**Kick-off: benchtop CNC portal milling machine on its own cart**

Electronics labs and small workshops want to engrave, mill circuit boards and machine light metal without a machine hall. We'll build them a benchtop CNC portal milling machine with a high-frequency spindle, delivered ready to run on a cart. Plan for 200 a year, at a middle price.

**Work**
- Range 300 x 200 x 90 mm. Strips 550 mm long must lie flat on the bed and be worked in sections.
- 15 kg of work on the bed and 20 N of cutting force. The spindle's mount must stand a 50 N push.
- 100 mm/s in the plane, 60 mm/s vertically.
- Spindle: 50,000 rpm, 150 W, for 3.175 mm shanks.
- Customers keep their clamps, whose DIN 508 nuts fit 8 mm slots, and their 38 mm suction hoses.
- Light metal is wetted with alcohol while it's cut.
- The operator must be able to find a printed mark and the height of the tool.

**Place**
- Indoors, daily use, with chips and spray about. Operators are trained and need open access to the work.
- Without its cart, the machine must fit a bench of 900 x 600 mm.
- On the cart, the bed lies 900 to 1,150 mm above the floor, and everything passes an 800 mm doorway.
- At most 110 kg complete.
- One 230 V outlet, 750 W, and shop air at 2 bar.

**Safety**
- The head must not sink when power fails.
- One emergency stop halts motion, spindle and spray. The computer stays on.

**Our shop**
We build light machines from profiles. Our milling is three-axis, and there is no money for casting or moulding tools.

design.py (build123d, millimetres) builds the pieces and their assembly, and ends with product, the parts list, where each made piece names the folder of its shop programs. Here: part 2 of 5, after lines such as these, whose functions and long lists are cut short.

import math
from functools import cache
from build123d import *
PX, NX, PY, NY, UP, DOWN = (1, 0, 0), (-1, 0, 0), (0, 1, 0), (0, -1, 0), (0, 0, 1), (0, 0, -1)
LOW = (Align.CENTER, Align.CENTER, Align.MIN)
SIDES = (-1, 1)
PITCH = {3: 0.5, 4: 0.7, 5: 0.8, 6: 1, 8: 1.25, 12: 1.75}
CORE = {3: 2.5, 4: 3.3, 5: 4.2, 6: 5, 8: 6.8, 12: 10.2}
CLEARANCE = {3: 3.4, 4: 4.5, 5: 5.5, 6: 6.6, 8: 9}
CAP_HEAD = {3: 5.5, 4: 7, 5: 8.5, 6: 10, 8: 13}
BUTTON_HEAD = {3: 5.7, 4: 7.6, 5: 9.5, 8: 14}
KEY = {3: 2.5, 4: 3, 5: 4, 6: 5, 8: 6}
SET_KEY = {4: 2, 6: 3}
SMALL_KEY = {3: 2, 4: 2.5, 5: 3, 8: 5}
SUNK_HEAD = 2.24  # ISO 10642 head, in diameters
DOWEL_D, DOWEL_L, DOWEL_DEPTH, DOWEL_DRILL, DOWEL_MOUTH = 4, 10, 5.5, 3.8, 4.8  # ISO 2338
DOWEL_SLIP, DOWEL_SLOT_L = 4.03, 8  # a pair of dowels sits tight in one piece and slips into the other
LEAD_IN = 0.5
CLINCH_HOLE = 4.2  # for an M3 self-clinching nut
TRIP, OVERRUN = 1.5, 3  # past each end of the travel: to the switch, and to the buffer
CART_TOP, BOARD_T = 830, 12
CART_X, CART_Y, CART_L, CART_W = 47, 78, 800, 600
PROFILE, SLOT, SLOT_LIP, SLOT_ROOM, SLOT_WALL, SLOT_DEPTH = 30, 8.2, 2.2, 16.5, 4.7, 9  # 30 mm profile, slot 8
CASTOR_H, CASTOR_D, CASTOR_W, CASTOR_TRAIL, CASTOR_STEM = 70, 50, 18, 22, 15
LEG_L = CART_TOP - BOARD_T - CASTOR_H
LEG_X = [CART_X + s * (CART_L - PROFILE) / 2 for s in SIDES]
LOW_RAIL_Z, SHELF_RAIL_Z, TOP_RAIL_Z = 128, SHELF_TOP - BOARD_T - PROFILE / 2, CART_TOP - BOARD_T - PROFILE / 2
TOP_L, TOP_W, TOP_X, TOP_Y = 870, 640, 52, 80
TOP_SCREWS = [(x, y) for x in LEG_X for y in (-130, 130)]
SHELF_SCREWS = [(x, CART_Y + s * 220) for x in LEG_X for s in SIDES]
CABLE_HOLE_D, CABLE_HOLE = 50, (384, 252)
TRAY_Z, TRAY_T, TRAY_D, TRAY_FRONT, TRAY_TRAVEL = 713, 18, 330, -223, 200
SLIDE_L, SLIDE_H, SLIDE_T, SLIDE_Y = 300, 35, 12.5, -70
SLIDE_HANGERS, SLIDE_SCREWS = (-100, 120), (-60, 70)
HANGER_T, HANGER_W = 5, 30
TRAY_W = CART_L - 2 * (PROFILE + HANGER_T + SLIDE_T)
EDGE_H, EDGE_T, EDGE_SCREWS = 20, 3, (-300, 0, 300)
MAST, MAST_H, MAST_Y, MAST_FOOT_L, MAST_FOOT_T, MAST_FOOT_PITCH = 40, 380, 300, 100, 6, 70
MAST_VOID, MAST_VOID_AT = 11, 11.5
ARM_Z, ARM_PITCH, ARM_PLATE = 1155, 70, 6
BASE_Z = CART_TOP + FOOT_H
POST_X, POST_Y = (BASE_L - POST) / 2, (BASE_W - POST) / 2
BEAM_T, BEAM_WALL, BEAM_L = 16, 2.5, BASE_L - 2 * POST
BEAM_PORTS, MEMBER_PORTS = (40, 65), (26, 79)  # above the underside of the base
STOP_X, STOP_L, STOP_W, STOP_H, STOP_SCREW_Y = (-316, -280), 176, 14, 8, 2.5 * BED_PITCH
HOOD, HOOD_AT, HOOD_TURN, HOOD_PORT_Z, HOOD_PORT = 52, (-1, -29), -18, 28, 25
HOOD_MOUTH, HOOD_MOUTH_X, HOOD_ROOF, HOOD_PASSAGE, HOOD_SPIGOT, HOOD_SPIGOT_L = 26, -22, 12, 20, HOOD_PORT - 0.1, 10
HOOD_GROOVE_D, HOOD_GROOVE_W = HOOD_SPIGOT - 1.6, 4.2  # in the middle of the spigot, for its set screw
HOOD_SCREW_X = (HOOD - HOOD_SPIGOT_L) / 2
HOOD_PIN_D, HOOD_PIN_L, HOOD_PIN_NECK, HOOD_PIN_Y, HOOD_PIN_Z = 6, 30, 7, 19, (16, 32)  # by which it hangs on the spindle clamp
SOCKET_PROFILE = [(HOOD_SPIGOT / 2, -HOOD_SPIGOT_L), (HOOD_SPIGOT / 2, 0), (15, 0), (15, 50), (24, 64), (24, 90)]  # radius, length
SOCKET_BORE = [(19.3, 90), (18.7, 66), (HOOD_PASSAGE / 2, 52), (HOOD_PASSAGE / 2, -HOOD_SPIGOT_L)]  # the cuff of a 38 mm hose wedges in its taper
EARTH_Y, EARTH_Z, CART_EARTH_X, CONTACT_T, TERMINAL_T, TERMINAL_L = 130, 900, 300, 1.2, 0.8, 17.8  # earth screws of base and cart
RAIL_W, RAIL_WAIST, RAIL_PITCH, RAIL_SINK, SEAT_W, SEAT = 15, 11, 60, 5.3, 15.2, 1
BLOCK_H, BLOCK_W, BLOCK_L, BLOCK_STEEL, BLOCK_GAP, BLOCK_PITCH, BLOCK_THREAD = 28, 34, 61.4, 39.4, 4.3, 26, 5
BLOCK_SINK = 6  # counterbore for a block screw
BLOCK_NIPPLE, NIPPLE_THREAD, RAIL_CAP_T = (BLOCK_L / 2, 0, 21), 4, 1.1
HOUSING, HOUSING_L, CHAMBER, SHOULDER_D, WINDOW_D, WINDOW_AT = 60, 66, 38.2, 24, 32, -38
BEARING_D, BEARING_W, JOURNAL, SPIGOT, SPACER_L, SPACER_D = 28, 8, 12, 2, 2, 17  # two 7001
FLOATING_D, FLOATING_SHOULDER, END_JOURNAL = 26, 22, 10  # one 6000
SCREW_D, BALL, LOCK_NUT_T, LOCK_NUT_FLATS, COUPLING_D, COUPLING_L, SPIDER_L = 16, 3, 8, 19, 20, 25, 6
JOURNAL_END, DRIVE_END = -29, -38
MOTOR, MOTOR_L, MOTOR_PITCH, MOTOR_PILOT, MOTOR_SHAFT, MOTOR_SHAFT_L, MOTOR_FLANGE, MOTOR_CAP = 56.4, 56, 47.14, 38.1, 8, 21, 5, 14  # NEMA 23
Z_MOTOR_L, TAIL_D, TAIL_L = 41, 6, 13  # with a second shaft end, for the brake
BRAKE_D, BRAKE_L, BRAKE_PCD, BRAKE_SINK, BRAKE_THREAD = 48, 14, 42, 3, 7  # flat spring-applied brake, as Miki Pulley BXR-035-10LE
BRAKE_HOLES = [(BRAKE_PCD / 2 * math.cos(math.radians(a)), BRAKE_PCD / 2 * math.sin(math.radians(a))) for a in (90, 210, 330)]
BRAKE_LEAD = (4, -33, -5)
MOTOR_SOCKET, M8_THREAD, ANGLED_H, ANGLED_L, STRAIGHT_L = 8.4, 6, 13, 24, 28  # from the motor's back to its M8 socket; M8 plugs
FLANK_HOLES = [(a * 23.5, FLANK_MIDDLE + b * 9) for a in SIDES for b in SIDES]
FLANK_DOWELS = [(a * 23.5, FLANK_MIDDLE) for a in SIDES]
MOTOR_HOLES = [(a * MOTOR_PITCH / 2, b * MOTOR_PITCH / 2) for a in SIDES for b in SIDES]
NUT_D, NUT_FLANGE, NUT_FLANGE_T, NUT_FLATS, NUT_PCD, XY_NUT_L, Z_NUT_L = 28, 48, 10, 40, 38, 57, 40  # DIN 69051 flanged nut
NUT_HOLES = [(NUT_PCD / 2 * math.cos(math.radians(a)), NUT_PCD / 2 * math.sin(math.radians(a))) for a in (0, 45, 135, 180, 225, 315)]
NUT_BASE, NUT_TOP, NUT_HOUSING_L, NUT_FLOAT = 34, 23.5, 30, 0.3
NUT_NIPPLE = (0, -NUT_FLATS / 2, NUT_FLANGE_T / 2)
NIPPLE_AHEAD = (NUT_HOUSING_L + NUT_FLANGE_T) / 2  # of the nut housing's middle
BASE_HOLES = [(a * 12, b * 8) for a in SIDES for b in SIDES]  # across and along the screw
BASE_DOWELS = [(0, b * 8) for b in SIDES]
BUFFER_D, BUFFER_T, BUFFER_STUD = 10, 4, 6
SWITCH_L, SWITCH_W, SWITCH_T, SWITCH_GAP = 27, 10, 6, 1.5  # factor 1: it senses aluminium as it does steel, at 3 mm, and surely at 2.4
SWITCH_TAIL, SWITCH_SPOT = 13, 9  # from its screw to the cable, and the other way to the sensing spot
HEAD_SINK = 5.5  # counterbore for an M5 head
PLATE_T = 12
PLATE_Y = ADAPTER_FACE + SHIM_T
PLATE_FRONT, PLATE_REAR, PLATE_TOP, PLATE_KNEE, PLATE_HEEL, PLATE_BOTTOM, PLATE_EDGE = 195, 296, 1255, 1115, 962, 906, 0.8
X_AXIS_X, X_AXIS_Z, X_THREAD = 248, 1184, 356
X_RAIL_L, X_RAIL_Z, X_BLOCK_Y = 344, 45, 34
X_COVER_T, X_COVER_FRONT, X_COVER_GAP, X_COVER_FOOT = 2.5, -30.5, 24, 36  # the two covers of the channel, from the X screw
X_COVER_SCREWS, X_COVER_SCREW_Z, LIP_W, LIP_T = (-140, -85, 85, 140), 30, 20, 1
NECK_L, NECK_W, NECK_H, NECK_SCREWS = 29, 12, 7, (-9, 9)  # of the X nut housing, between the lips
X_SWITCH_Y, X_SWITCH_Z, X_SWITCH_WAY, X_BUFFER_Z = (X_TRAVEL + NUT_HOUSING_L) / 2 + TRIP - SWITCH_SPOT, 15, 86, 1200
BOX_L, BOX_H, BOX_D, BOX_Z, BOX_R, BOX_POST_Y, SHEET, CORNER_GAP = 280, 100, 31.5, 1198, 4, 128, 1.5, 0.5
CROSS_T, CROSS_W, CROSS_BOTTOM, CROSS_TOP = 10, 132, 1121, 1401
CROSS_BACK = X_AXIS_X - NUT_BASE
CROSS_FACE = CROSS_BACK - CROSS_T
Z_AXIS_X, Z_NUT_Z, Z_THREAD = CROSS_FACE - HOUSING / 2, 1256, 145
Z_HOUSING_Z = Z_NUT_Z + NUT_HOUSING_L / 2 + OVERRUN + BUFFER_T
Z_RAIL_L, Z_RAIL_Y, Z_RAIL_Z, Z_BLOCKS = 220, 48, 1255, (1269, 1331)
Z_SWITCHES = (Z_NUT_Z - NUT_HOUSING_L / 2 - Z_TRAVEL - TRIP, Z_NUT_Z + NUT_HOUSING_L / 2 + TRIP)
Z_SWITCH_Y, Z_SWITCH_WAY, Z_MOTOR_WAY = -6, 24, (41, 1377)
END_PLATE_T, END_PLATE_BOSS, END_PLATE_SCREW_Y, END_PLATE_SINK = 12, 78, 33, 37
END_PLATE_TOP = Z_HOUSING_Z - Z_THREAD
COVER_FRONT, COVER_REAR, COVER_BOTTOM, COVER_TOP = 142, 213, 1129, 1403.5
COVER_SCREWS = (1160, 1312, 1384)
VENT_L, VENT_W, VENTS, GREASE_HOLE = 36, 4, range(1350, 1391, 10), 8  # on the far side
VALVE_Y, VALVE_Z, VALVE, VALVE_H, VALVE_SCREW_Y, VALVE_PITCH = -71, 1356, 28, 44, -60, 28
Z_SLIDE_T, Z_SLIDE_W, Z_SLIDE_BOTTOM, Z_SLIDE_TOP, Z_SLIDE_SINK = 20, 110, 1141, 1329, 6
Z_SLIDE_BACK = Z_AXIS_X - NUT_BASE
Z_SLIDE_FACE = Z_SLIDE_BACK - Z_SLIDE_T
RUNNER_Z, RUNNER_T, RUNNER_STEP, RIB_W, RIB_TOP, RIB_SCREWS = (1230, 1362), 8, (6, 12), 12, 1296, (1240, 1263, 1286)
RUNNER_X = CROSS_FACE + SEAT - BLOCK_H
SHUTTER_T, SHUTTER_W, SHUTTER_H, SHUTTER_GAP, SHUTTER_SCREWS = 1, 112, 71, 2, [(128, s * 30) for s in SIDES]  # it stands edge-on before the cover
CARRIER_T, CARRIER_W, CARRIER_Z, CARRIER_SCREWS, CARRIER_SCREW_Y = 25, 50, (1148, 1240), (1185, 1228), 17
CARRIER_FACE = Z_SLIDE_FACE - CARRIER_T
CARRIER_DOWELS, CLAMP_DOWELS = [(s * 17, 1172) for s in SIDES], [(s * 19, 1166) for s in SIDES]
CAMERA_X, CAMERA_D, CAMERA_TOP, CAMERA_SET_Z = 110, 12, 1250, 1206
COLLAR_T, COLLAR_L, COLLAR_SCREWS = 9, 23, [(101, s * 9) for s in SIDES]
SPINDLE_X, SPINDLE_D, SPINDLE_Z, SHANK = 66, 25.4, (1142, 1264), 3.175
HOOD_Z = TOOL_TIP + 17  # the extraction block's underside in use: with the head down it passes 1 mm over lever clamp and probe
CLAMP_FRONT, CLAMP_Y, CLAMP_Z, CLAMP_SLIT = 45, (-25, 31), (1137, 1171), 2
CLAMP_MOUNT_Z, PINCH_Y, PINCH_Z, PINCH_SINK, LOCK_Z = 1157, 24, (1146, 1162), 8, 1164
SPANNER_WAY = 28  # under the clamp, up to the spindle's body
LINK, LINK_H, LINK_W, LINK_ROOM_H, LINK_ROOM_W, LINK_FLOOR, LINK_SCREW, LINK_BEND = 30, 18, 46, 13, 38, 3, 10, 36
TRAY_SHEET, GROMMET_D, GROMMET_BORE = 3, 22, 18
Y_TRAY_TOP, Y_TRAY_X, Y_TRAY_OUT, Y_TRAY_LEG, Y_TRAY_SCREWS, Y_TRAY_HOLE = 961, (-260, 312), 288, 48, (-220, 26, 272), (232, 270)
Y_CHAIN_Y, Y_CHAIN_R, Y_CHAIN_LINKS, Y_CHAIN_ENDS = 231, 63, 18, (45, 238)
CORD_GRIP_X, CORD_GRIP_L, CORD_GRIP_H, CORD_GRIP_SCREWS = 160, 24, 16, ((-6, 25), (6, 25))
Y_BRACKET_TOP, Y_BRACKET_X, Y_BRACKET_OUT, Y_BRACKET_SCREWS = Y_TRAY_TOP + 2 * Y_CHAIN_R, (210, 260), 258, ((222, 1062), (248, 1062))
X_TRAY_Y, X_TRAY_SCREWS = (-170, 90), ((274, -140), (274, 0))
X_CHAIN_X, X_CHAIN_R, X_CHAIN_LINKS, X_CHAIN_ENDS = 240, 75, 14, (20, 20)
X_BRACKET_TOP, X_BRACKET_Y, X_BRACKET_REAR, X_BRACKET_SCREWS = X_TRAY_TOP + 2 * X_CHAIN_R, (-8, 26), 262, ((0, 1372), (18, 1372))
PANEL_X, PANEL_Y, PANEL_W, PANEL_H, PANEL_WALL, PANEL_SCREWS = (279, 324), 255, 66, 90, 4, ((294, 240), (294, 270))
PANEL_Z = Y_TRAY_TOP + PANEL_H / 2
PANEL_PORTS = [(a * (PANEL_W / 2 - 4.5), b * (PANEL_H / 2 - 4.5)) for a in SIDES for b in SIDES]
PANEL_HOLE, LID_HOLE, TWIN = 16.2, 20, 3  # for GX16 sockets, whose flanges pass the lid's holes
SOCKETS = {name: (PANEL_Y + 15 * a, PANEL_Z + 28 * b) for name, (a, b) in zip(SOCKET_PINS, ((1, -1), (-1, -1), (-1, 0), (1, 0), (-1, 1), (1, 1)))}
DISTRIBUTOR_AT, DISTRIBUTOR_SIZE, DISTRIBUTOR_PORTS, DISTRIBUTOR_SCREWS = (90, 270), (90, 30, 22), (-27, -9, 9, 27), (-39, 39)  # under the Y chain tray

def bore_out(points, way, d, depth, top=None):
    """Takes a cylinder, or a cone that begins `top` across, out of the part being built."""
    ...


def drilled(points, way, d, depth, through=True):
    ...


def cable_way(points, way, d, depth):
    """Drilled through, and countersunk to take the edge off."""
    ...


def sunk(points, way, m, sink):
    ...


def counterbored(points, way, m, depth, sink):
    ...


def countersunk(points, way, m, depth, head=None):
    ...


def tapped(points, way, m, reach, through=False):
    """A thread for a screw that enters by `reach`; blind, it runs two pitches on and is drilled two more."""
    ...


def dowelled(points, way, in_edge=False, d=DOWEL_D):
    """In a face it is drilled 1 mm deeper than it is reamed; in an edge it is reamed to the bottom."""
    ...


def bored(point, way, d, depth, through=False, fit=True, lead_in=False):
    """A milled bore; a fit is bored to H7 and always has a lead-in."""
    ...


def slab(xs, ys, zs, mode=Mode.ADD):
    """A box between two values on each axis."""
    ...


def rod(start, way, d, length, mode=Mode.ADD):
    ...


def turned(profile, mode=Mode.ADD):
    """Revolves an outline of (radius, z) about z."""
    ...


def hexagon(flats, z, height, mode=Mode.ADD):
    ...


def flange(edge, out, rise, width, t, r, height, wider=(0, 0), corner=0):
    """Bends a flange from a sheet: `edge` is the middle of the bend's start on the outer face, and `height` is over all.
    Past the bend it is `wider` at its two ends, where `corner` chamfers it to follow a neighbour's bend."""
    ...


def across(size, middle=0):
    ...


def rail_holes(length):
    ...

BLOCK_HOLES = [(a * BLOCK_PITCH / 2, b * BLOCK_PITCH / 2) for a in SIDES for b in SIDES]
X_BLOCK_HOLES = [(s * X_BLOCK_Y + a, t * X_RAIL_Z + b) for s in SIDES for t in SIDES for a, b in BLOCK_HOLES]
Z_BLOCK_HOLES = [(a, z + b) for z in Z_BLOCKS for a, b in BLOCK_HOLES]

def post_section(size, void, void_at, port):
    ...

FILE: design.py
# ---------------------------------------------------------------- Cross slide and Z housing


def make_cross_slide():
    """Rides on the X blocks and is the back of the Z housing; the origin is on its front, level with the X screw."""
    def on(x, points):
        return [(x, y, z - X_AXIS_Z) for y, z in points]

    heights = (CROSS_BOTTOM - X_AXIS_Z, CROSS_TOP - X_AXIS_Z)
    with BuildPart() as slide:
        slab((0, CROSS_T), across(CROSS_W), heights)
        for s in SIDES:
            slab((0, SEAT), across(SEAT_W, s * Z_RAIL_Y), heights, Mode.SUBTRACT)
            tapped(on(SEAT, [(s * Z_RAIL_Y, Z_RAIL_Z + z) for z in rail_holes(Z_RAIL_L)]), PX, 4, CROSS_T - SEAT, through=True)
            tapped(on(CROSS_T / 2, [(s * CROSS_W / 2, z) for z in COVER_SCREWS]), (0, -s, 0), 3, 6.5)
        counterbored([(0, y, z) for y, z in X_BLOCK_HOLES], PX, 4, CROSS_T, BLOCK_SINK)
        counterbored([(0, y, 0) for y in NECK_SCREWS], PX, 5, CROSS_T, HEAD_SINK)
        dowelled([(CROSS_T, 0, 0)], NX)
        counterbored(on(CROSS_T, [(y, Z_HOUSING_Z - z) for y, z in FLANK_HOLES]), NX, 5, CROSS_T, HEAD_SINK)
        dowelled(on(0, [(y, Z_HOUSING_Z - z) for y, z in FLANK_DOWELS]), PX)
        tapped(on(0, [(s * END_PLATE_SCREW_Y, END_PLATE_TOP - END_PLATE_T / 2) for s in SIDES] + list(X_BRACKET_SCREWS)), PX, 4, CROSS_T, through=True)
        for z in Z_SWITCHES:
            slab((0, SEAT), across(CROSS_W), across(SEAT_W, z - X_AXIS_Z), Mode.SUBTRACT)
            tapped(on(SEAT, [(Z_SWITCH_Y, z)]), PX, 3, CROSS_T - SEAT, through=True)
        cable_way(on(SEAT, [(Z_SWITCH_WAY, Z_SWITCHES[1])]), PX, 12, CROSS_T - SEAT)
        bored(on(0, [Z_MOTOR_WAY])[0], PX, 20, CROSS_T, through=True, fit=False, lead_in=True)  # the plugs of motor and brake pass
    return slide.part


Z_BUFFER = ((Z_SLIDE_BACK + RUNNER_X) / 2, Z_RAIL_Y)


def make_z_end_plate():
    """Closes the Z housing below and holds the floating bearing, about the Z screw. Its two wings end flush with the cover."""
    wing = END_PLATE_TOP - COVER_BOTTOM
    with BuildPart() as plate:
        slab(across(HOUSING), across(CROSS_W - 1), (-END_PLATE_T, 0))
        chamfer(plate.edges().filter_by(Axis.Z).group_by(Axis.X)[0], 2)
        for s in SIDES:
            slab(across(HOUSING), (s * END_PLATE_BOSS / 2, s * CROSS_W / 2), (-END_PLATE_T, -wing), Mode.SUBTRACT)
        bored((0, 0, 0), DOWN, FLOATING_SHOULDER, END_PLATE_T, through=True, fit=False)
        bored((0, 0, 0), DOWN, FLOATING_D, BEARING_W + 0.5)
        sunk([(-HOUSING / 2, s * END_PLATE_SCREW_Y, -END_PLATE_T / 2) for s in SIDES], PX, 4, END_PLATE_SINK)
        drilled([(HOUSING / 2, s * END_PLATE_SCREW_Y, -END_PLATE_T / 2) for s in SIDES], NX, CLEARANCE[4], HOUSING - END_PLATE_SINK)
        tapped([(Z_BUFFER[0] - Z_AXIS_X, Z_BUFFER[1], 0)], DOWN, 5, wing, through=True)
    return plate.part


def make_z_cover():
    """Its front lies on x = 0, its lower edge on z = 0. Runners and nut housing reach out through three slots,
    which are open below: with its six screws out it lifts off upward, and bares the nipples of the Z blocks."""
    y, top, depth = CROSS_W / 2 - SHEET, COVER_TOP - COVER_BOTTOM - 2 * SHEET, COVER_REAR - COVER_FRONT
    with BuildPart() as cover:
        slab((0, SHEET), (-y, y), (0, top))
        for s in SIDES:
            flange((0, s * y, top / 2), (0, s, 0), PX, top, SHEET, SHEET, depth, wider=(2 * SHEET, 0)[::s])
        flange((0, 0, top), UP, PX, 2 * y, SHEET, SHEET, depth, wider=(SHEET - CORNER_GAP,) * 2)
        with BuildSketch(Plane.YZ):
            for middle, width, end in ((0, NUT_FLATS, Z_NUT_Z + NUT_HOUSING_L / 2), (-Z_RAIL_Y, RIB_W, RIB_TOP), (Z_RAIL_Y, RIB_W, RIB_TOP)):
                with Locations((middle, end + OVERRUN + 2.5 - COVER_BOTTOM)):
                    RectangleRounded(width + 2, top, 2, align=(Align.CENTER, Align.MAX))
        extrude(amount=SHEET, mode=Mode.SUBTRACT)
        with BuildSketch(Plane.XZ.offset(-CROSS_W / 2)):  # vents beside motor and brake, and the way to the nut's nipple with the head up
            with Locations(*[(Z_AXIS_X - COVER_FRONT, z - COVER_BOTTOM) for z in VENTS]):
                SlotOverall(VENT_L, VENT_W)
            with Locations((Z_AXIS_X - COVER_FRONT, Z_NUT_Z - NIPPLE_AHEAD - COVER_BOTTOM)):
                Circle(GREASE_HOLE / 2)
        extrude(amount=-SHEET, mode=Mode.SUBTRACT)
        bore_out([(CROSS_BACK - CROSS_T / 2 - COVER_FRONT, -CROSS_W, z - COVER_BOTTOM) for z in COVER_SCREWS], PY, CLEARANCE[3], 2 * CROSS_W)
        slab((CROSS_FACE - 1 - COVER_FRONT, depth), across(2 * CROSS_W), across(BUFFER_D + 2, X_BUFFER_Z - COVER_BOTTOM), Mode.SUBTRACT)  # lets the buffers meet the cross slide
        drilled([(0, VALVE_SCREW_Y, VALVE_Z + s * VALVE_PITCH / 2 - COVER_BOTTOM) for s in SIDES], PX, CLINCH_HOLE, SHEET)
    return cover.part


# ---------------------------------------------------------------- Head


def make_z_runner():
    """Its foot, on x = 0, takes two Z blocks; its rib carries the slide, and its lower end, on z = 0, meets the buffer."""
    front, (bottom, top) = Z_SLIDE_BACK - RUNNER_X, RUNNER_Z
    with BuildPart() as runner:
        slab((-RUNNER_T, 0), across(BLOCK_W), (0, top - bottom))
        slab((front, -RUNNER_T), across(RIB_W), (0, RIB_TOP - bottom))
        slab((-RUNNER_STEP[0], 0), across(BLOCK_W), (0, RUNNER_STEP[1]), Mode.SUBTRACT)  # lets a grease gun's needle through to the nut
        drilled([(-RUNNER_T, y, z - bottom) for y, z in Z_BLOCK_HOLES], PX, CLEARANCE[4], RUNNER_T)
        tapped([(front, 0, z - bottom) for z in RIB_SCREWS], PX, 5, 11)
    return runner.part


def make_z_slide():
    """The origin is the middle of its lower front edge. The carrier is dowelled to it, and the clamp to the carrier; the play of its screws in the ribs serves to tram the spindle."""
    def on(x, points):
        return [(x, y, z - Z_SLIDE_BOTTOM) for y, z in points]

    with BuildPart() as slide:
        with BuildSketch(Plane.YZ):
            RectangleRounded(Z_SLIDE_W, Z_SLIDE_TOP - Z_SLIDE_BOTTOM, 2, align=(Align.CENTER, Align.MIN))
        extrude(amount=Z_SLIDE_T)
        counterbored(on(0, [(s * Z_RAIL_Y, z) for s in SIDES for z in RIB_SCREWS] + [(a, Z_NUT_Z + b) for a, b in BASE_HOLES]), PX, 5, Z_SLIDE_T, Z_SLIDE_SINK)
        dowelled(on(Z_SLIDE_T, [(a, Z_NUT_Z + b) for a, b in BASE_DOWELS]), NX, d=DOWEL_SLIP)
        tapped(on(0, [(s * CARRIER_SCREW_Y, z) for s in SIDES for z in CARRIER_SCREWS]), PX, 5, 11)
        dowelled(on(0, CARRIER_DOWELS), PX)
        tapped([(x - Z_SLIDE_FACE, y, Z_SLIDE_TOP - Z_SLIDE_BOTTOM) for x, y in SHUTTER_SCREWS], DOWN, 4, 7)
    return slide.part


def make_z_shutter():
    """Stands on the slide, and keeps the cover's slots shut to fingers and chips over the whole travel. The origin is the slide's upper front edge."""
    bend = COVER_FRONT - SHUTTER_GAP - 2 * SHUTTER_T - Z_SLIDE_FACE
    with BuildPart() as shutter:
        slab((2, bend), across(SHUTTER_W), (0, SHUTTER_T))
        flange((bend, 0, 0), PX, UP, SHUTTER_W, SHUTTER_T, SHUTTER_T, SHUTTER_H)
        fillet(shutter.edges().filter_by(Axis.X).group_by(Axis.Z)[-1], 4)
        bore_out([(x - Z_SLIDE_FACE, y, 0) for x, y in SHUTTER_SCREWS], UP, CLEARANCE[4], SHUTTER_T)
    return shutter.part


def make_spindle_carrier():
    """Holds the clamp, and the camera in its upright bore; the origin is the middle of its lower front edge."""
    bottom, height = CARRIER_Z[0], CARRIER_Z[1] - CARRIER_Z[0]
    with BuildPart() as carrier:
        slab((0, CARRIER_T), across(CARRIER_W), (0, height))
        counterbored([(0, s * CARRIER_SCREW_Y, z - bottom) for s in SIDES for z in CARRIER_SCREWS], PX, 5, CARRIER_T, Z_SLIDE_SINK)
        counterbored([(CARRIER_T, s * CARRIER_SCREW_Y, CLAMP_MOUNT_Z - bottom) for s in SIDES], NX, 5, CARRIER_T, Z_SLIDE_SINK)
        dowelled([(0, y, z - bottom) for y, z in CLAMP_DOWELS], PX)
        dowelled([(CARRIER_T, y, z - bottom) for y, z in CARRIER_DOWELS], NX, d=DOWEL_SLIP)
        drilled([(CAMERA_X - CARRIER_FACE, 0, height)], DOWN, CAMERA_D + 0.2, height)
        tapped([(CAMERA_X - CARRIER_FACE, CARRIER_W / 2, CAMERA_SET_Z - bottom)], NY, 6, (CARRIER_W - CAMERA_D) / 2 + 1, through=True)
        tapped([(x - CARRIER_FACE, y, 0) for x, y in COLLAR_SCREWS], UP, 3, 6.5)
        tapped([(x - CARRIER_FACE, y, height) for x, y in COLLAR_SCREWS], DOWN, 3, 6.5)
    return carrier.part


def make_camera_collar():
    """Shuts the camera's bore against chips."""
    with BuildPart() as collar:
        with BuildSketch():
            RectangleRounded(COLLAR_L, CARRIER_W, 1.5, align=(Align.MIN, Align.CENTER))
        extrude(amount=COLLAR_T)
        drilled([(CAMERA_X - CARRIER_FACE, 0, COLLAR_T)], DOWN, CAMERA_D + 0.2, COLLAR_T)
        counterbored([(x - CARRIER_FACE, y, COLLAR_T) for x, y in COLLAR_SCREWS], DOWN, 3, COLLAR_T, 3.5)
    return collar.part


def make_spindle_clamp():
    """About the spindle, from its underside; two screws draw the slit on the far side shut. Two holes in its front take the extraction block's pins."""
    front, rear, bottom, height = CLAMP_FRONT - SPINDLE_X, CARRIER_FACE - SPINDLE_X, CLAMP_Z[0], CLAMP_Z[1] - CLAMP_Z[0]
    with BuildPart() as clamp:
        slab((front, rear), CLAMP_Y, (0, height))
        chamfer(clamp.edges().filter_by(Axis.Z).group_by(Axis.X)[0], 1.5)
        bored((0, 0, height), DOWN, SPINDLE_D, height, through=True)
        slab(across(CLAMP_SLIT), (0, CLAMP_Y[1]), (0, height), Mode.SUBTRACT)
        slab((front, rear), across(SPANNER_WAY), (0, SPINDLE_Z[0] - bottom), Mode.SUBTRACT)
        counterbored([(front, PINCH_Y, z - bottom) for z in PINCH_Z], PX, 5, -front - CLAMP_SLIT / 2, PINCH_SINK)
        tapped([(CLAMP_SLIT / 2, PINCH_Y, z - bottom) for z in PINCH_Z], PX, 5, 11)
        tapped([(rear, s * CARRIER_SCREW_Y, CLAMP_MOUNT_Z - bottom) for s in SIDES], NX, 5, 11)
        dowelled([(rear, y, z - bottom) for y, z in CLAMP_DOWELS], NX, d=DOWEL_SLIP)
        drilled([(front, -HOOD_PIN_Y, HOOD_Z + z - bottom) for z in HOOD_PIN_Z], PX, HOOD_PIN_D + 0.1, HOOD_PIN_L / 2 + 1, through=False)
        tapped([(front + HOOD_PIN_NECK, -HOOD_PIN_Y, height)], DOWN, 4, CLAMP_Z[1] - HOOD_Z - HOOD_PIN_Z[1] - 2, through=True)  # locks the upper pin by its neck
        tapped([(0, CLAMP_Y[0], LOCK_Z - bottom)], PY, 6, -CLAMP_Y[0] - SPINDLE_D / 2 + 0.5, through=True)
    return clamp.part


# ---------------------------------------------------------------- Chain trays and connector box

BEND = 2 * TRAY_SHEET
BEAM_OUT = POST_Y + BEAM_T / 2


def make_y_chain_tray():
    """The origin is where its floor's top meets the far side beam."""
    with BuildPart() as tray:
        slab(Y_TRAY_X, (BEND, Y_TRAY_OUT - BEAM_OUT), (-TRAY_SHEET, 0))
        flange((sum(Y_TRAY_X) / 2, BEND, 0), NY, DOWN, Y_TRAY_X[1] - Y_TRAY_X[0], TRAY_SHEET, TRAY_SHEET, Y_TRAY_LEG)
        bore_out([(x, 0, BASE_Z + BEAM_PORTS[0] - Y_TRAY_TOP) for x in Y_TRAY_SCREWS], PY, CLEARANCE[4], TRAY_SHEET)
        bore_out([(x, y - BEAM_OUT, 0) for x, y in PANEL_SCREWS], DOWN, CLEARANCE[3], TRAY_SHEET)
        bore_out([(Y_TRAY_HOLE[0], Y_TRAY_HOLE[1] - BEAM_OUT, 0)], DOWN, GROMMET_D, TRAY_SHEET)
        tapped([(CORD_GRIP_X + x, Y_CHAIN_Y - BEAM_OUT + y, 0) for x, y in CORD_GRIP_SCREWS], DOWN, 3, TRAY_SHEET, through=True)
        tapped([(DISTRIBUTOR_AT[0] + x, DISTRIBUTOR_AT[1] - BEAM_OUT, 0) for x in DISTRIBUTOR_SCREWS], DOWN, 3, TRAY_SHEET, through=True)
        tapped([(Y_CHAIN_ENDS[0] - LINK / 2, Y_CHAIN_Y - BEAM_OUT + s * LINK_SCREW, 0) for s in SIDES], DOWN, 3, TRAY_SHEET, through=True)
    return tray.part


def make_y_chain_bracket():
    """The origin is its upper front corner on the far gantry plate."""
    x0, y0, length = Y_BRACKET_X[0], PLATE_Y + PLATE_T, Y_BRACKET_X[1] - Y_BRACKET_X[0]
    with BuildPart() as bracket:
        slab((0, length), (BEND, Y_BRACKET_OUT - y0), (-TRAY_SHEET, 0))
        flange((length / 2, BEND, 0), NY, DOWN, length, TRAY_SHEET, TRAY_SHEET, 36)
        bore_out([(x - x0, 0, z - Y_BRACKET_TOP) for x, z in Y_BRACKET_SCREWS], PY, CLEARANCE[5], TRAY_SHEET)
        tapped([(Y_CHAIN_ENDS[1] - LINK / 2 - x0, Y_CHAIN_Y - y0 + s * LINK_SCREW, 0) for s in SIDES], DOWN, 3, TRAY_SHEET, through=True)
    return bracket.part


def make_x_chain_tray():
    """Lies on the cross beam; the origin is on its top, under the chain's middle."""
    with BuildPart() as tray:
        with BuildSketch():
            with Locations((CROSS_BACK + 2 - X_CHAIN_X, X_TRAY_Y[0])):
                RectangleRounded(PLATE_REAR - CROSS_BACK - 3, X_TRAY_Y[1] - X_TRAY_Y[0], 3, align=Align.MIN)
        extrude(amount=-TRAY_SHEET)
        bore_out([(x - X_CHAIN_X, y, 0) for x, y in X_TRAY_SCREWS], DOWN, CLEARANCE[4], TRAY_SHEET)
        tapped([(s * LINK_SCREW, X_CHAIN_ENDS[0] - LINK / 2, 0) for s in SIDES], DOWN, 3, TRAY_SHEET, through=True)
    return tray.part


def make_x_chain_bracket():
    """On the cross slide's back, where its origin lies."""
    (y0, y1), rear = X_BRACKET_Y, X_BRACKET_REAR - CROSS_BACK
    with BuildPart() as bracket:
        slab((BEND, rear), (y0, y1), (-TRAY_SHEET, 0))
        flange((BEND, (y0 + y1) / 2, 0), NX, DOWN, y1 - y0, TRAY_SHEET, TRAY_SHEET, 36)
        bore_out([(0, y, z - X_BRACKET_TOP) for y, z in X_BRACKET_SCREWS], PX, CLEARANCE[4], TRAY_SHEET)
        tapped([(X_CHAIN_X - CROSS_BACK + s * LINK_SCREW, X_CHAIN_ENDS[1] - LINK / 2, 0) for s in SIDES], DOWN, 3, TRAY_SHEET, through=True)
    return bracket.part


def connector_box_profile():
    with BuildSketch() as room:
        Rectangle(PANEL_W - 2 * PANEL_WALL, PANEL_H - 2 * PANEL_WALL)
        with Locations(*PANEL_PORTS):
            Circle(4, mode=Mode.SUBTRACT)
        fillet(room.vertices(), 1)
    with BuildSketch() as section:
        RectangleRounded(PANEL_W, PANEL_H, 4)
        add(room.sketch, mode=Mode.SUBTRACT)
        with Locations(*PANEL_PORTS):
            Circle(CORE[3] / 2, mode=Mode.SUBTRACT)
    return section.sketch


def make_connector_box():
    """A tube that the lid shuts at z = 0 and the socket panel at its other end. Its screws bond it, the panel and the sockets' shells to the earthed base."""
    length = PANEL_X[1] - PANEL_X[0]
    with BuildPart() as box:
        extrude(connector_box_profile(), amount=length)
        tapped([(x, y, 0) for x, y in PANEL_PORTS], UP, 3, 6.5)
        tapped([(x, y, length) for x, y in PANEL_PORTS], DOWN, 3, 6.5)
        tapped([(y - PANEL_Y, -PANEL_H / 2, x - PANEL_X[0]) for x, y in PANEL_SCREWS], PY, 3, PANEL_WALL, through=True)
    return box.part


def connector_plate(hole):
    with BuildPart() as plate:
        with BuildSketch():
            RectangleRounded(PANEL_W, PANEL_H, 4)
            with Locations(*PANEL_PORTS):
                Circle(CLEARANCE[3] / 2, mode=Mode.SUBTRACT)
            with Locations(*[(y - PANEL_Y, z - PANEL_Z) for y, z in SOCKETS.values()]):
                Circle(hole / 2, mode=Mode.SUBTRACT)
        extrude(amount=SHEET)
    return plate.part


def make_socket_panel():
    return connector_plate(PANEL_HOLE)


def make_connector_lid():
    """The leads are soldered to their sockets on the bench, and enter through grommets."""
    return connector_plate(LID_HOLE)


# ---------------------------------------------------------------- On the bed


def make_stop_rail():
    with BuildPart() as rail:
        Box(STOP_W, STOP_L, STOP_H, align=LOW)
        countersunk([(0, s * STOP_SCREW_Y, STOP_H) for s in SIDES], DOWN, 5, STOP_H)
    return rail.part


def make_extraction_block():
    """For use its pins are pushed into the front of the spindle clamp, which shuts the upper part of its open side.
    It then draws from below and from the cutter's side, 17 mm above the tool's tip, and the spindle stays as it is set."""
    with BuildPart() as block:
        with BuildSketch():
            RectangleRounded(HOOD, HOOD, 2)
        extrude(amount=HOOD)
        bored((HOOD_MOUTH_X, 0, 0), UP, HOOD_MOUTH, HOOD - HOOD_ROOF, fit=False)
        bored((HOOD / 2, 0, HOOD_PORT_Z), NX, HOOD_PORT, HOOD_SPIGOT_L + 0.5)
        drilled([(HOOD / 2, 0, HOOD_PORT_Z)], NX, HOOD_PASSAGE, HOOD / 2 - HOOD_MOUTH_X - HOOD_MOUTH / 4)
        drilled([(-HOOD / 2, HOOD_PIN_Y, z) for z in HOOD_PIN_Z], PX, HOOD_PIN_D, HOOD_PIN_L / 2 + 1, through=False)
        bore_out([(HOOD_PIN_L / 2 + 1 - HOOD / 2, HOOD_PIN_Y, z) for z in HOOD_PIN_Z], PX, 0, 0.3 * HOOD_PIN_D, top=HOOD_PIN_D)  # the drill's point
        tapped([(HOOD_SCREW_X, HOOD / 2, HOOD_PORT_Z)], NY, 4, 14, through=True)
    return block.part


def make_extraction_socket():
    with BuildPart() as socket:
        turned(SOCKET_PROFILE + SOCKET_BORE)
        chamfer(socket.edges().filter_by(GeomType.CIRCLE).group_by(Axis.Z)[0].sort_by(SortBy.RADIUS)[-1], LEAD_IN)
        chamfer(socket.edges().filter_by(GeomType.CIRCLE).group_by(Axis.Z)[-1].sort_by(SortBy.RADIUS)[0], LEAD_IN)
        low, high = across(HOOD_GROOVE_W, -HOOD_SPIGOT_L / 2)
        turned([(HOOD_GROOVE_D / 2, low), (HOOD_PORT, low), (HOOD_PORT, high), (HOOD_GROOVE_D / 2, high)], Mode.SUBTRACT)
    return socket.part


# ---------------------------------------------------------------- Cart


def cart_profile():
    half = PROFILE / 2
    slot = [(half, SLOT / 2), (half - SLOT_LIP, SLOT / 2), (half - SLOT_LIP, SLOT_ROOM / 2), (half - SLOT_WALL, SLOT_ROOM / 2), (half - SLOT_DEPTH, 4)]
    with BuildSketch() as section:
        RectangleRounded(PROFILE, PROFILE, 2)
        with PolarLocations(0, 4):
            Polygon(*slot, *[(x, -y) for x, y in reversed(slot)], align=None, mode=Mode.SUBTRACT)
        Circle(CORE[8] / 2, mode=Mode.SUBTRACT)
    return section.sketch


def make_cart_leg():
    """The rails' screw heads lie in its slots, and a key reaches them through the cross holes."""
    core = PROFILE / 2 - SLOT_DEPTH
    with BuildPart() as leg:
        extrude(cart_profile(), amount=LEG_L)
        tapped([(0, 0, 0)], UP, 8, CASTOR_STEM)
        drilled([(-core, 0, z - CASTOR_H) for z in (LOW_RAIL_Z, TOP_RAIL_Z)], PX, 6, 2 * core)
        drilled([(0, -core, z - CASTOR_H) for z in (LOW_RAIL_Z, SHELF_RAIL_Z, TOP_RAIL_Z)], PY, 6, 2 * core)
    return leg.part


def cart_rail(length):
    with BuildPart() as rail:
        extrude(cart_profile(), amount=length / 2, both=True)
        for s in SIDES:
            tapped([(0, 0, s * length / 2)], (0, 0, -s), 8, 18)
    return rail.part


def make_long_rail():
    return cart_rail(CART_L - 2 * PROFILE)


def make_cross_rail():
    return cart_rail(CART_W - 2 * PROFILE)


MAST_SCREWS = [(LEG_X[1], MAST_Y + s * MAST_FOOT_PITCH / 2) for s in SIDES]

def make_cart_top():
    with BuildPart() as top:
        with BuildSketch():
            RectangleRounded(TOP_L, TOP_W, 3)
        extrude(amount=-BOARD_T)
        countersunk([(x - TOP_X, y - TOP_Y, 0) for x, y in TOP_SCREWS], DOWN, 5, BOARD_T)
        drilled([(x - TOP_X, y - TOP_Y, 0) for x, y in MAST_SCREWS], DOWN, CLEARANCE[5], BOARD_T)
        bored((CABLE_HOLE[0] - TOP_X, CABLE_HOLE[1] - TOP_Y, 0), DOWN, CABLE_HOLE_D, BOARD_T, through=True, fit=False)
    return top.part


def make_shelf():
    with BuildPart() as shelf:
        with BuildSketch():
            RectangleRounded(CART_L, CART_W - 2 * PROFILE - 2, 3)
        extrude(amount=-BOARD_T)
        countersunk([(x - CART_X, y - CART_Y, 0) for x, y in SHELF_SCREWS], DOWN, 5, BOARD_T)
    return shelf.part


def make_keyboard_tray():
    """The origin is the middle of its front edge."""
    with BuildPart() as tray:
        slab(across(TRAY_W), (0, TRAY_D), across(TRAY_T))
        drilled([(x, 0, 0) for x in EDGE_SCREWS], PY, 2.1, 16, through=False)
        for s in SIDES:
            drilled([(s * TRAY_W / 2, SLIDE_Y + y - TRAY_FRONT, 0) for y in SLIDE_SCREWS], (-s, 0, 0), 2.1, 16, through=False)
    return tray.part


def make_tray_edge():
    with BuildPart() as edge:
        slab(across(TRAY_W), (-EDGE_T, 0), across(EDGE_H))
        countersunk([(x, -EDGE_T, 0) for x in EDGE_SCREWS], PY, 3, EDGE_T, head=6)
    return edge.part


def make_slide_hanger():
    """The origin is its upper hole."""
    drop = TOP_RAIL_Z - TRAY_Z
    with BuildPart() as hanger:
        with BuildSketch():
            with Locations((0, -drop / 2)):
                RectangleRounded(HANGER_W, drop + 26, 4)
            Circle(CLEARANCE[5] / 2, mode=Mode.SUBTRACT)
        extrude(amount=HANGER_T)
        tapped([(0, -drop, HANGER_T)], DOWN, 4, HANGER_T, through=True)
    return hanger.part


def monitor_post_profile():
    return post_section(MAST, MAST_VOID, MAST_VOID_AT, CORE[8])


def make_monitor_post():
    with BuildPart() as post:
        extrude(monitor_post_profile(), amount=MAST_H)
        tapped([(0, 0, 0)], UP, 8, 19)
        tapped([(MAST / 2, 0, ARM_Z + s * ARM_PITCH / 2 - CART_TOP - MAST_FOOT_T) for s in SIDES], NX, 6, 10)
    return post.part


def make_monitor_foot():
    with BuildPart() as foot:
        with BuildSketch():
            RectangleRounded(MAST, MAST_FOOT_L, 4)
            with GridLocations(0, MAST_FOOT_PITCH, 1, 2):
                Circle(CLEARANCE[5] / 2, mode=Mode.SUBTRACT)
        extrude(amount=MAST_FOOT_T)
        countersunk([(0, 0, 0)], UP, 8, MAST_FOOT_T)
    return foot.part


# ---------------------------------------------------------------- Bought: fasteners


def shank(m, top, length):
    tip = 0.6 * PITCH[m]
    return [(0, -length), (m / 2 - tip, -length), (m / 2, tip - length), (m / 2, top)]


@cache
def make_cap_screw(m, length):
    with BuildPart() as screw:
        r = CAP_HEAD[m] / 2
        turned(shank(m, 0, length) + [(r, 0), (r, 0.9 * m), (r - 0.1 * m, m), (0, m)])
        hexagon(KEY[m], m / 2, m, Mode.SUBTRACT)
    return screw.part


@cache
def make_button_screw(m, length):
    with BuildPart() as screw:
        r, h = BUTTON_HEAD[m] / 2, 0.55 * m
        turned(shank(m, 0, length) + [(r, 0), (r, 0.15 * h), (0.8 * r, 0.6 * h), (0.5 * r, h), (0, h)])
        hexagon(SMALL_KEY[m], 0.35 * h, h, Mode.SUBTRACT)
    return screw.part


@cache
def make_sunk_screw(m, length):
    with BuildPart() as screw:
        r = SUNK_HEAD * m / 2
        turned(shank(m, m / 2 - r, length) + [(r, 0), (0, 0)])
        hexagon(SMALL_KEY[m], -0.45 * m, m, Mode.SUBTRACT)
    return screw.part


@cache
def make_set_screw(m, length):
    with BuildPart() as screw:
        turned(shank(m, 0, length) + [(0, 0)])
        hexagon(SET_KEY[m], -m / 2, m, Mode.SUBTRACT)
    return screw.part


@cache
def make_pointed_screw(d, length, head, flush):
    """A countersunk wood screw, or a pan head tapping screw."""
    with BuildPart() as screw:
        top = [(d / 2, (d - head) / 2), (head / 2, 0), (0, 0)] if flush else [(d / 2, 0), (head / 2, 0), (head / 2, 1.4), (1.8, 2.4), (0, 2.4)]
        turned([(0, -length), (0.2, -length), (d / 2, d - length)] + top)
        with Locations((0, 0, top[-1][1])), PolarLocations(0, 2, angular_range=180):
            Box(d * 0.9, 0.6, 2, mode=Mode.SUBTRACT)
    return screw.part


@cache
def make_ring(bore, outside, height):
    """A washer, a sleeve or a bearing's inner ring."""
    with BuildPart() as ring:
        Cylinder(outside / 2, height, align=LOW)
        Hole(bore / 2)
    return ring.part


@cache
def make_nut(bore, flats, height):
    with BuildPart() as nut:
        hexagon(flats, 0, height)
        corner = flats * 0.58
        turned([(0, 0), (flats / 2, 0), (corner, 0.6), (corner, height - 0.6), (flats / 2, height), (0, height)], Mode.INTERSECT)
        Hole(bore / 2)
    return nut.part


@cache
def make_lock_nut():
    """With a collar toward the bearings; the screw in its flank locks it on the thread."""
    with BuildPart() as nut:
        hexagon(LOCK_NUT_FLATS, 0, LOCK_NUT_T - 1)
        Cylinder(SPACER_D / 2, LOCK_NUT_T, align=LOW)
        Hole(JOURNAL / 2)
        with BuildSketch(Plane.XZ.offset(LOCK_NUT_FLATS / 2)), Locations((0, LOCK_NUT_T / 2)):
            RegularPolygon(SET_KEY[4] / 2, 6, major_radius=False)
        extrude(amount=-2, mode=Mode.SUBTRACT)
    return nut.part


@cache
def make_clinch_nut():
    with BuildPart() as nut:
        turned([(1.5, -0.9), (CLINCH_HOLE / 2, -0.9), (CLINCH_HOLE / 2, 0), (3.15, 0), (3.15, 1.5), (1.5, 1.5)])
    return nut.part


@cache
def make_ring_terminal():
    """Its ring lies on z = 0, and its sleeve points along +x."""
    with BuildPart() as terminal:
        with BuildSketch():
            Circle(4.75)
            Rectangle(8, 3.4, align=(Align.MIN, Align.CENTER))
            Circle(2.65, mode=Mode.SUBTRACT)
        extrude(amount=TERMINAL_T)
        rod((TERMINAL_L, 0, 2), NX, 4.9, 10.5)
    return terminal.part


@cache
def make_dowel():
    with BuildPart() as dowel:
        Cylinder(DOWEL_D / 2, DOWEL_L, align=LOW)
        chamfer(dowel.edges().filter_by(GeomType.CIRCLE), 0.4)
    return dowel.part


@cache
def make_slot_nut(length, width, thickness, bottom, rib):
    """Its shoulders lie on z = 0, and the slot runs along x."""
    half = [(3.9, rib), (3.9, 0), (width / 2, 0), (width / 2, -2), (bottom / 2, -thickness)]
    with BuildPart() as nut:
        with BuildSketch(Plane.YZ):
            Polygon(*half, *[(-y, z) for y, z in reversed(half)], align=None)
        extrude(amount=length / 2, both=True)
        Hole(2.5)
    return nut.part


@cache
def make_standoff(m, flats, length, stud, depth):
    with BuildPart() as standoff:
        hexagon(flats, 0, length)
        rod((0, 0, 0), DOWN, m, stud)
        rod((0, 0, length), DOWN, m, depth, Mode.SUBTRACT)
    return standoff.part


def make_hood_pin():
    r, half = HOOD_PIN_D / 2, HOOD_PIN_L / 2
    low, high = across(3.4, HOOD_PIN_NECK)
    with BuildPart() as pin:
        turned([(0, -half), (r - 0.5, -half), (r + 0.04, 1 - half), (r + 0.04, -1), (r, 0), (r, low), (r - 0.75, low), (r - 0.75, high), (r, high), (r, half - 1), (r - 1, half), (0, half)])
    return pin.part


@cache
def make_nipple(m, head):
    """A funnel for the needle of a grease gun, on a thread below z = 0; without a head it lies flush."""
    with BuildPart() as nipple:
        rod((0, 0, 0), DOWN, m, NIPPLE_THREAD)
        if head:
            hexagon(6, 0, head)
        bore_out([(0, 0, head)], DOWN, 1.5, 1.5, top=4.5)
    return nipple.part


@cache
def make_rail_cap():
    with BuildPart() as cap:
        rod((0, 0, 0), DOWN, 7.56, RAIL_CAP_T)
    return cap.part


@cache
def make_window_plug():
    r = WINDOW_D / 2 + 0.15  # over its fins
    with BuildPart() as plug:
        turned([(0, 1.5), (r + 1.5, 1.5), (r + 2, 1), (r + 2, 0), (r, 0), (r, -6), (r - 0.6, -8), (r - 1.2, -8), (r - 1.2, 0), (0, 0)])
    return plug.part


@cache
def make_x_lip():
    """About the X screw. It meets its fellow in the middle, except where the neck of the nut housing holds it back."""
    with BuildPart() as lip:
        with BuildSketch(Plane.YZ.offset(X_COVER_FRONT)):
            Rectangle(X_RAIL_L, LIP_W, align=(Align.CENTER, Align.MIN))
            Trapezoid(2 * NECK_L, NECK_W / 2, 18, align=(Align.CENTER, Align.MIN), mode=Mode.SUBTRACT)
        extrude(amount=-LIP_T)
    return lip.part


@cache
def make_buffer():
    with BuildPart() as buffer:
        Cylinder(BUFFER_D / 2, BUFFER_T, align=LOW)
        fillet(buffer.edges().group_by(Axis.Z)[-1], 1)
        rod((0, 0, 0), DOWN, 5, BUFFER_STUD)
    return buffer.part


# ---------------------------------------------------------------- Bought: guides and drives


def rail_section(play):
    w, n, h = RAIL_W / 2 + play, RAIL_WAIST / 2 + play, RAIL_W
    half = [(w, -play), (w, h * 0.45), (n, h * 0.58), (n, h * 0.68), (w, h * 0.8), (w, h * 0.95 + play), (w - h * 0.05, h + play)]
    with BuildSketch(Plane.YZ) as section:
        Polygon(*half, *[(-y, z) for y, z in reversed(half)], align=None)
    return section.sketch


@cache
def make_rail(length):
    with BuildPart() as rail:
        extrude(rail_section(0), amount=length / 2, both=True)
        with Locations(*[(x, 0, RAIL_W) for x in rail_holes(length)]):
            CounterBoreHole(CLEARANCE[4] / 2, 3.75, RAIL_SINK)
    return rail.part


@cache
def make_block():
    """Its grease nipple goes into the end at +x."""
    with BuildPart() as block:
        slab(across(BLOCK_STEEL), across(BLOCK_W), (BLOCK_GAP, BLOCK_H))
        chamfer(block.edges().filter_by(Axis.X).group_by(Axis.Z)[-1], 0.5)
        slab(across(BLOCK_L), across(BLOCK_W - 1), (BLOCK_GAP, BLOCK_H - 1.2))  # ball returns and wipers
        extrude(rail_section(0.15), amount=BLOCK_L, both=True, mode=Mode.SUBTRACT)
        bore_out([(x, y, BLOCK_H) for x, y in BLOCK_HOLES], DOWN, 4, BLOCK_THREAD)
        bore_out([BLOCK_NIPPLE], NX, 4, NIPPLE_THREAD + 1)
    return block.part


@cache
def make_ball_screw(thread_end, lead):
    """Ends machined for the fixed pair, its lock nut and the coupling, and for the floating bearing with its circlip; a key in that end holds it against the lock nut."""
    r, j, k, groove = SCREW_D / 2, JOURNAL / 2, END_JOURNAL / 2, thread_end + BEARING_W
    with BuildPart() as screw:
        turned([(0, DRIVE_END), (k - 0.5, DRIVE_END), (k, DRIVE_END + 0.5), (k, JOURNAL_END), (j - 0.5, JOURNAL_END), (j, JOURNAL_END + 0.5), (j, -SPIGOT),
                (r - 0.5, -SPIGOT), (r, 0.5 - SPIGOT), (r, thread_end - 0.8), (r - 0.8, thread_end), (k, thread_end),
                (k, groove), (4.8, groove), (4.8, groove + 1.1), (k, groove + 1.1), (k, groove + 2.5), (k - 0.5, groove + 3), (0, groove + 3)])
        hexagon(5, groove - 3, 6, Mode.SUBTRACT)
        with BuildPart(mode=Mode.PRIVATE) as track:
            with BuildLine():
                Helix(lead, lead, r + 0.2)
            with BuildSketch(Plane.XZ), Locations((r + 0.2, 0)):
                Circle(BALL / 2)
            sweep(is_frenet=True)
        with Locations(*[(0, 0, z) for z in range(2, thread_end - lead - 2, lead)]):
            add(track.part, mode=Mode.SUBTRACT)
    return screw.part


@cache
def make_ball_nut(length):
    """The flange seats on z = 0, and the body hangs below."""
    with BuildPart() as nut:
        Cylinder(NUT_FLANGE / 2, NUT_FLANGE_T, align=LOW)
        Box(NUT_FLANGE, NUT_FLATS, NUT_FLANGE_T, align=LOW, mode=Mode.INTERSECT)
        bore_out([(x, y, 0) for x, y in NUT_HOLES], UP, CLEARANCE[5], NUT_FLANGE_T)
        rod((0, 0, 0), DOWN, NUT_D, length - NUT_FLANGE_T)
        chamfer(nut.edges().group_by(Axis.Z)[0], 0.8)
        Hole(SCREW_D / 2 + 0.2)
        bore_out([NUT_NIPPLE], PY, 6, NIPPLE_THREAD + 1)
        bore_out([NUT_NIPPLE], PY, 2, NUT_FLATS / 2)
        for z, way in ((NUT_FLANGE_T, DOWN), (NUT_FLANGE_T - length, UP)):  # wipers
            bore_out([(0, 0, z)], way, 22, 1)
    return nut.part


@cache
def make_outer_ring(inside, outside):
    """With its balls and seals, which lie back from the faces."""
    r, R, w = inside / 2 + 0.05, outside / 2, BEARING_W
    with BuildPart() as ring:
        turned([(r, 0.5), (R - 2.3, 0.5), (R - 2.3, 0), (R - 0.3, 0), (R, 0.3), (R, w - 0.3), (R - 0.3, w), (R - 2.3, w), (R - 2.3, w - 0.5), (r, w - 0.5)])
    return ring.part


@cache
def make_circlip():
    with BuildPart() as clip:
        with BuildSketch():
            with Locations((0.4, 0)):
                Circle(6.3)
            Circle(4.8, mode=Mode.SUBTRACT)
            Rectangle(10, 2, align=(Align.MAX, Align.CENTER), mode=Mode.SUBTRACT)
        extrude(amount=1)
    return clip.part


@cache
def make_coupling():
    """Two slit clamp hubs with a solid spider between; the motor's hub is below z = 0."""
    hub = SPIDER_L / 2
    with BuildPart() as coupling:
        Cylinder(COUPLING_D / 2, COUPLING_L)
        chamfer(coupling.edges().filter_by(GeomType.CIRCLE), 0.5)
        turned([(9.4, -hub), (11, -hub), (11, hub), (9.4, hub)], Mode.SUBTRACT)
        rod((0, 0, hub), UP, END_JOURNAL, COUPLING_L, Mode.SUBTRACT)
        with BuildSketch(Plane.XY.offset(-hub)):
            Circle(MOTOR_SHAFT / 2)
            with Locations((0, MOTOR_SHAFT / 2)):
                Rectangle(MOTOR_SHAFT, 1, mode=Mode.SUBTRACT)
        extrude(amount=-COUPLING_L, mode=Mode.SUBTRACT)
        for s in SIDES:
            slab((0, COUPLING_D), across(1), (s * hub, s * COUPLING_L), Mode.SUBTRACT)
            rod((7.3, -COUPLING_D / 2, s * 8), PY, 5, 7, Mode.SUBTRACT)
            rod((7.3, -5.5, s * 8), PY, 4.5, 2.5)
            rod((7.3, -3, s * 8), PY, 2.5, 6)
    return coupling.part


def motor_socket(length):
    return 0, -MOTOR / 2, MOTOR_SOCKET - length


@cache
def make_motor_flange():
    with BuildPart() as front:
        slab(across(MOTOR), across(MOTOR), (-MOTOR_FLANGE, 0))
        fillet(front.edges().filter_by(Axis.Z), 4)
        Cylinder(MOTOR_PILOT / 2, 1.6, align=LOW)
        Hole(MOTOR_SHAFT / 2 + 0.1)
        bore_out([(x, y, 0) for x, y in MOTOR_HOLES], DOWN, 5.1, MOTOR_FLANGE)
    return front.part


@cache
def make_motor_stator(length, braked=False):
    with BuildPart() as stator:
        with BuildSketch(Plane.XY.offset(-MOTOR_FLANGE)):
            Rectangle(MOTOR, MOTOR)
            with PolarLocations(MOTOR_PITCH / math.sqrt(2) + 10, 4, start_angle=45):
                SlotCenterToCenter(20, 9.6, mode=Mode.SUBTRACT)
        extrude(amount=MOTOR_FLANGE - length)
        rod(motor_socket(length), NY, 8, M8_THREAD)
        rod((0, 0, 0), DOWN, 30.4, length - MOTOR_CAP + 0.5, Mode.SUBTRACT)
        rod((0, 0, 0), DOWN, MOTOR_SHAFT + 0.2, length - 3, Mode.SUBTRACT)
        if braked:
            Hole(TAIL_D / 2 + 0.2)
            bore_out([(x, y, -length) for x, y in BRAKE_HOLES], UP, 3, BRAKE_THREAD)
    return stator.part


def make_z_brake():
    """Its plate lies on the motor's back, on z = 0; the springs press the armature on the disc while the coil is dead."""
    with BuildPart() as brake:
        turned([(9.5, 0), (BRAKE_D / 2, 0), (BRAKE_D / 2, -BRAKE_L), (9.5, -BRAKE_L), (9.5, -4.1), (18, -4.1), (18, -1.4), (9.5, -1.4)])
        bore_out([(x, y, 0) for x, y in BRAKE_HOLES], DOWN, CLEARANCE[3], BRAKE_L)
        bore_out([(x, y, -BRAKE_L) for x, y in BRAKE_HOLES], UP, 7, BRAKE_SINK)
        slab(across(8), (1 - BRAKE_D / 2, -BRAKE_D / 2 - 3), across(6, BRAKE_LEAD[2]))
    return brake.part


def make_z_brake_disc():
    """With its hub, which is pressed onto the motor's second shaft end."""
    bore = TAIL_D / 2 - 0.015
    with BuildPart() as disc:
        turned([(bore, -0.5), (7, -0.5), (7, -1.5), (17.5, -1.5), (17.5, -4), (7, -4), (7, -8.5), (bore, -8.5)])
    return disc.part


def make_z_brake_plug():
    x, y, z = BRAKE_LEAD
    with BuildPart() as plug:
        slab((-x, x), (-BRAKE_D / 2 - 3, y - 3), across(6, z))
        chamfer(plug.edges().group_by(Axis.Y)[0], 0.8)
    return plug.part


@cache
def make_motor_rotor(length, braked=False):
    with BuildPart() as rotor:
        r, back, front = MOTOR_SHAFT / 2, MOTOR_CAP - length, -MOTOR_FLANGE - 0.2
        turned([(0, 3.2 - length), (r, 3.2 - length), (r, back), (15, back), (15, front), (r, front), (r, MOTOR_SHAFT_L - 0.4), (r - 0.4, MOTOR_SHAFT_L), (0, MOTOR_SHAFT_L)])
        slab(across(MOTOR_SHAFT), (r - 0.5, MOTOR_SHAFT), (6, MOTOR_SHAFT_L), Mode.SUBTRACT)
        if braked:
            rod((0, 0, -length - TAIL_L), UP, TAIL_D, TAIL_L + MOTOR_CAP)
    return rotor.part


@cache
def make_limit_switch():
    """Its screw lies on the origin, and its cable leaves at +x. On Y and Z it is swivelled about the screw to set its point."""
    with BuildPart() as switch:
        slab((SWITCH_TAIL - SWITCH_L, SWITCH_TAIL), across(SWITCH_W), (0, SWITCH_T))
        chamfer(switch.edges().filter_by(Axis.Z), 1)
        countersunk([(0, 0, SWITCH_T)], DOWN, 3, SWITCH_T)
    return switch.part


# ---------------------------------------------------------------- Bought: on the head

SPINDLE_L = SPINDLE_Z[1] - SPINDLE_Z[0]
SPINDLE_PLUG, COLLET_NUT, COLLET_R, COLLET_CONE = 57, 10, 2.25, 2.6
NOSE_L, SHAFT_FLATS, COLLET_FLATS = 5, 8, 12  # the collet's parts are drawn NOSE_L below the body; flats for two spanners
AIR_DUCT, AIR_INLET, AIR_ELBOW = 9.6, (0, 11, SPINDLE_L - 9), (0, 19, SPINDLE_L + 5)  # on the far side


def make_spindle_body():
    """Cooling air enters at the top, runs round the stator, and leaves at the nose, where it keeps dust from the bearings."""
    r = SPINDLE_D / 2
    with BuildPart() as body:
        turned([(0, SPINDLE_L), (r - 3, SPINDLE_L), (r - 1, SPINDLE_L - 2), (r - 1, SPINDLE_L - 16), (r, SPINDLE_L - 17), (r, 1), (r - 1, 0),
                (5.1, 0), (5.1, 24.8), (8.2, 24.8), (8.2, 85.2), (5.1, 85.2), (5.1, 105), (0, 105)])
        turned([(AIR_DUCT - 0.6, 28), (AIR_DUCT + 0.6, 28), (AIR_DUCT + 0.6, 88), (AIR_DUCT - 0.6, 88)], Mode.SUBTRACT)
        rod(AIR_INLET, PY, 6, r, Mode.SUBTRACT)
        rod(AIR_INLET, NY, 1.8, 2, Mode.SUBTRACT)
        rod((0, AIR_DUCT, 86), UP, 2, AIR_INLET[2] - 84, Mode.SUBTRACT)
        bore_out([(s * AIR_DUCT, 0, 0) for s in SIDES], UP, 2, 30)
    return body.part


def make_spindle_plug():
    with BuildPart() as plug:
        turned([(0, 0), (7, 0), (7, 16), (6, 17), (6, 30), (4.5, 33), (3, SPINDLE_PLUG), (0, SPINDLE_PLUG)])
    return plug.part


def make_spindle_elbow():
    """A push-in fitting for the 4 mm tube."""
    reach, rise = AIR_ELBOW[1] - AIR_INLET[1], AIR_ELBOW[2] - AIR_INLET[2]
    with BuildPart() as elbow:
        rod(AIR_INLET, PY, 6, reach)
        rod(AIR_ELBOW, DOWN, 8, rise + 4)
        rod(AIR_INLET, PY, 2, reach, Mode.SUBTRACT)
        rod(AIR_ELBOW, DOWN, 2.5, rise + 2, Mode.SUBTRACT)
    return elbow.part


def make_spindle_shaft():
    """With its rotor; the nose has flats for a spanner, the nut's thread and the collet's cone."""
    with BuildPart() as shaft:
        turned([(COLLET_CONE, -7 - NOSE_L), (5, -7 - NOSE_L), (5, 25), (8, 25), (8, 85), (5, 85), (5, 104), (0, 104), (0, 14 - NOSE_L), (COLLET_R, 14 - NOSE_L), (COLLET_R, -4 - NOSE_L)])
        for s in SIDES:
            slab(across(10), (s * SHAFT_FLATS / 2, s * SHAFT_FLATS), (-0.5 - NOSE_L, -0.5), Mode.SUBTRACT)
    return shaft.part


def make_collet():
    with BuildPart() as collet:
        turned([(SHANK / 2, 1), (SHANK / 2 - 0.04, 0), (SHANK / 2 - 0.04, -10), (COLLET_R, -10), (COLLET_CONE, -9), (COLLET_CONE, -7), (COLLET_R, -4), (COLLET_R, 10), (SHANK / 2, 10)])
        with Locations((0, 0, -10)), PolarLocations(0, 2, angular_range=180):
            Box(8, 0.4, 11, align=LOW, mode=Mode.SUBTRACT)
    return collet.part


def make_collet_nut():
    """Tightened to 3 N m by a spanner on its flats, against one on the shaft's, it draws the collet into the cone."""
    with BuildPart() as nut:
        turned([(COLLET_R, -1 - COLLET_NUT), (4.5, -1 - COLLET_NUT), (7, 2 - COLLET_NUT), (7, -1), (5, -1), (5, -9), (COLLET_CONE, -9), (COLLET_R, -10)])
        for s in SIDES:
            slab(across(14), (s * COLLET_FLATS / 2, s * COLLET_FLATS), (-1 - COLLET_NUT, -1), Mode.SUBTRACT)
    return nut.part


def make_cutter():
    with BuildPart() as cutter:
        turned([(0, 0), (1, 0), (1, 8), (SHANK / 2, 10), (SHANK / 2, 38), (0, 38)])
        with PolarLocations(1, 2):
            Cylinder(0.6, 8, align=LOW, mode=Mode.SUBTRACT)
    return cutter.part


def make_camera():
    length = CAMERA_TOP - CARRIER_Z[0]
    with BuildPart() as camera:
        turned([(0, 1), (4, 1), (4, 0), (CAMERA_D / 2, 0), (CAMERA_D / 2, length - 1), (CAMERA_D / 2 - 1, length), (0, length)])
        rod((0, 0, length), UP, 8, M8_THREAD)
    return camera.part
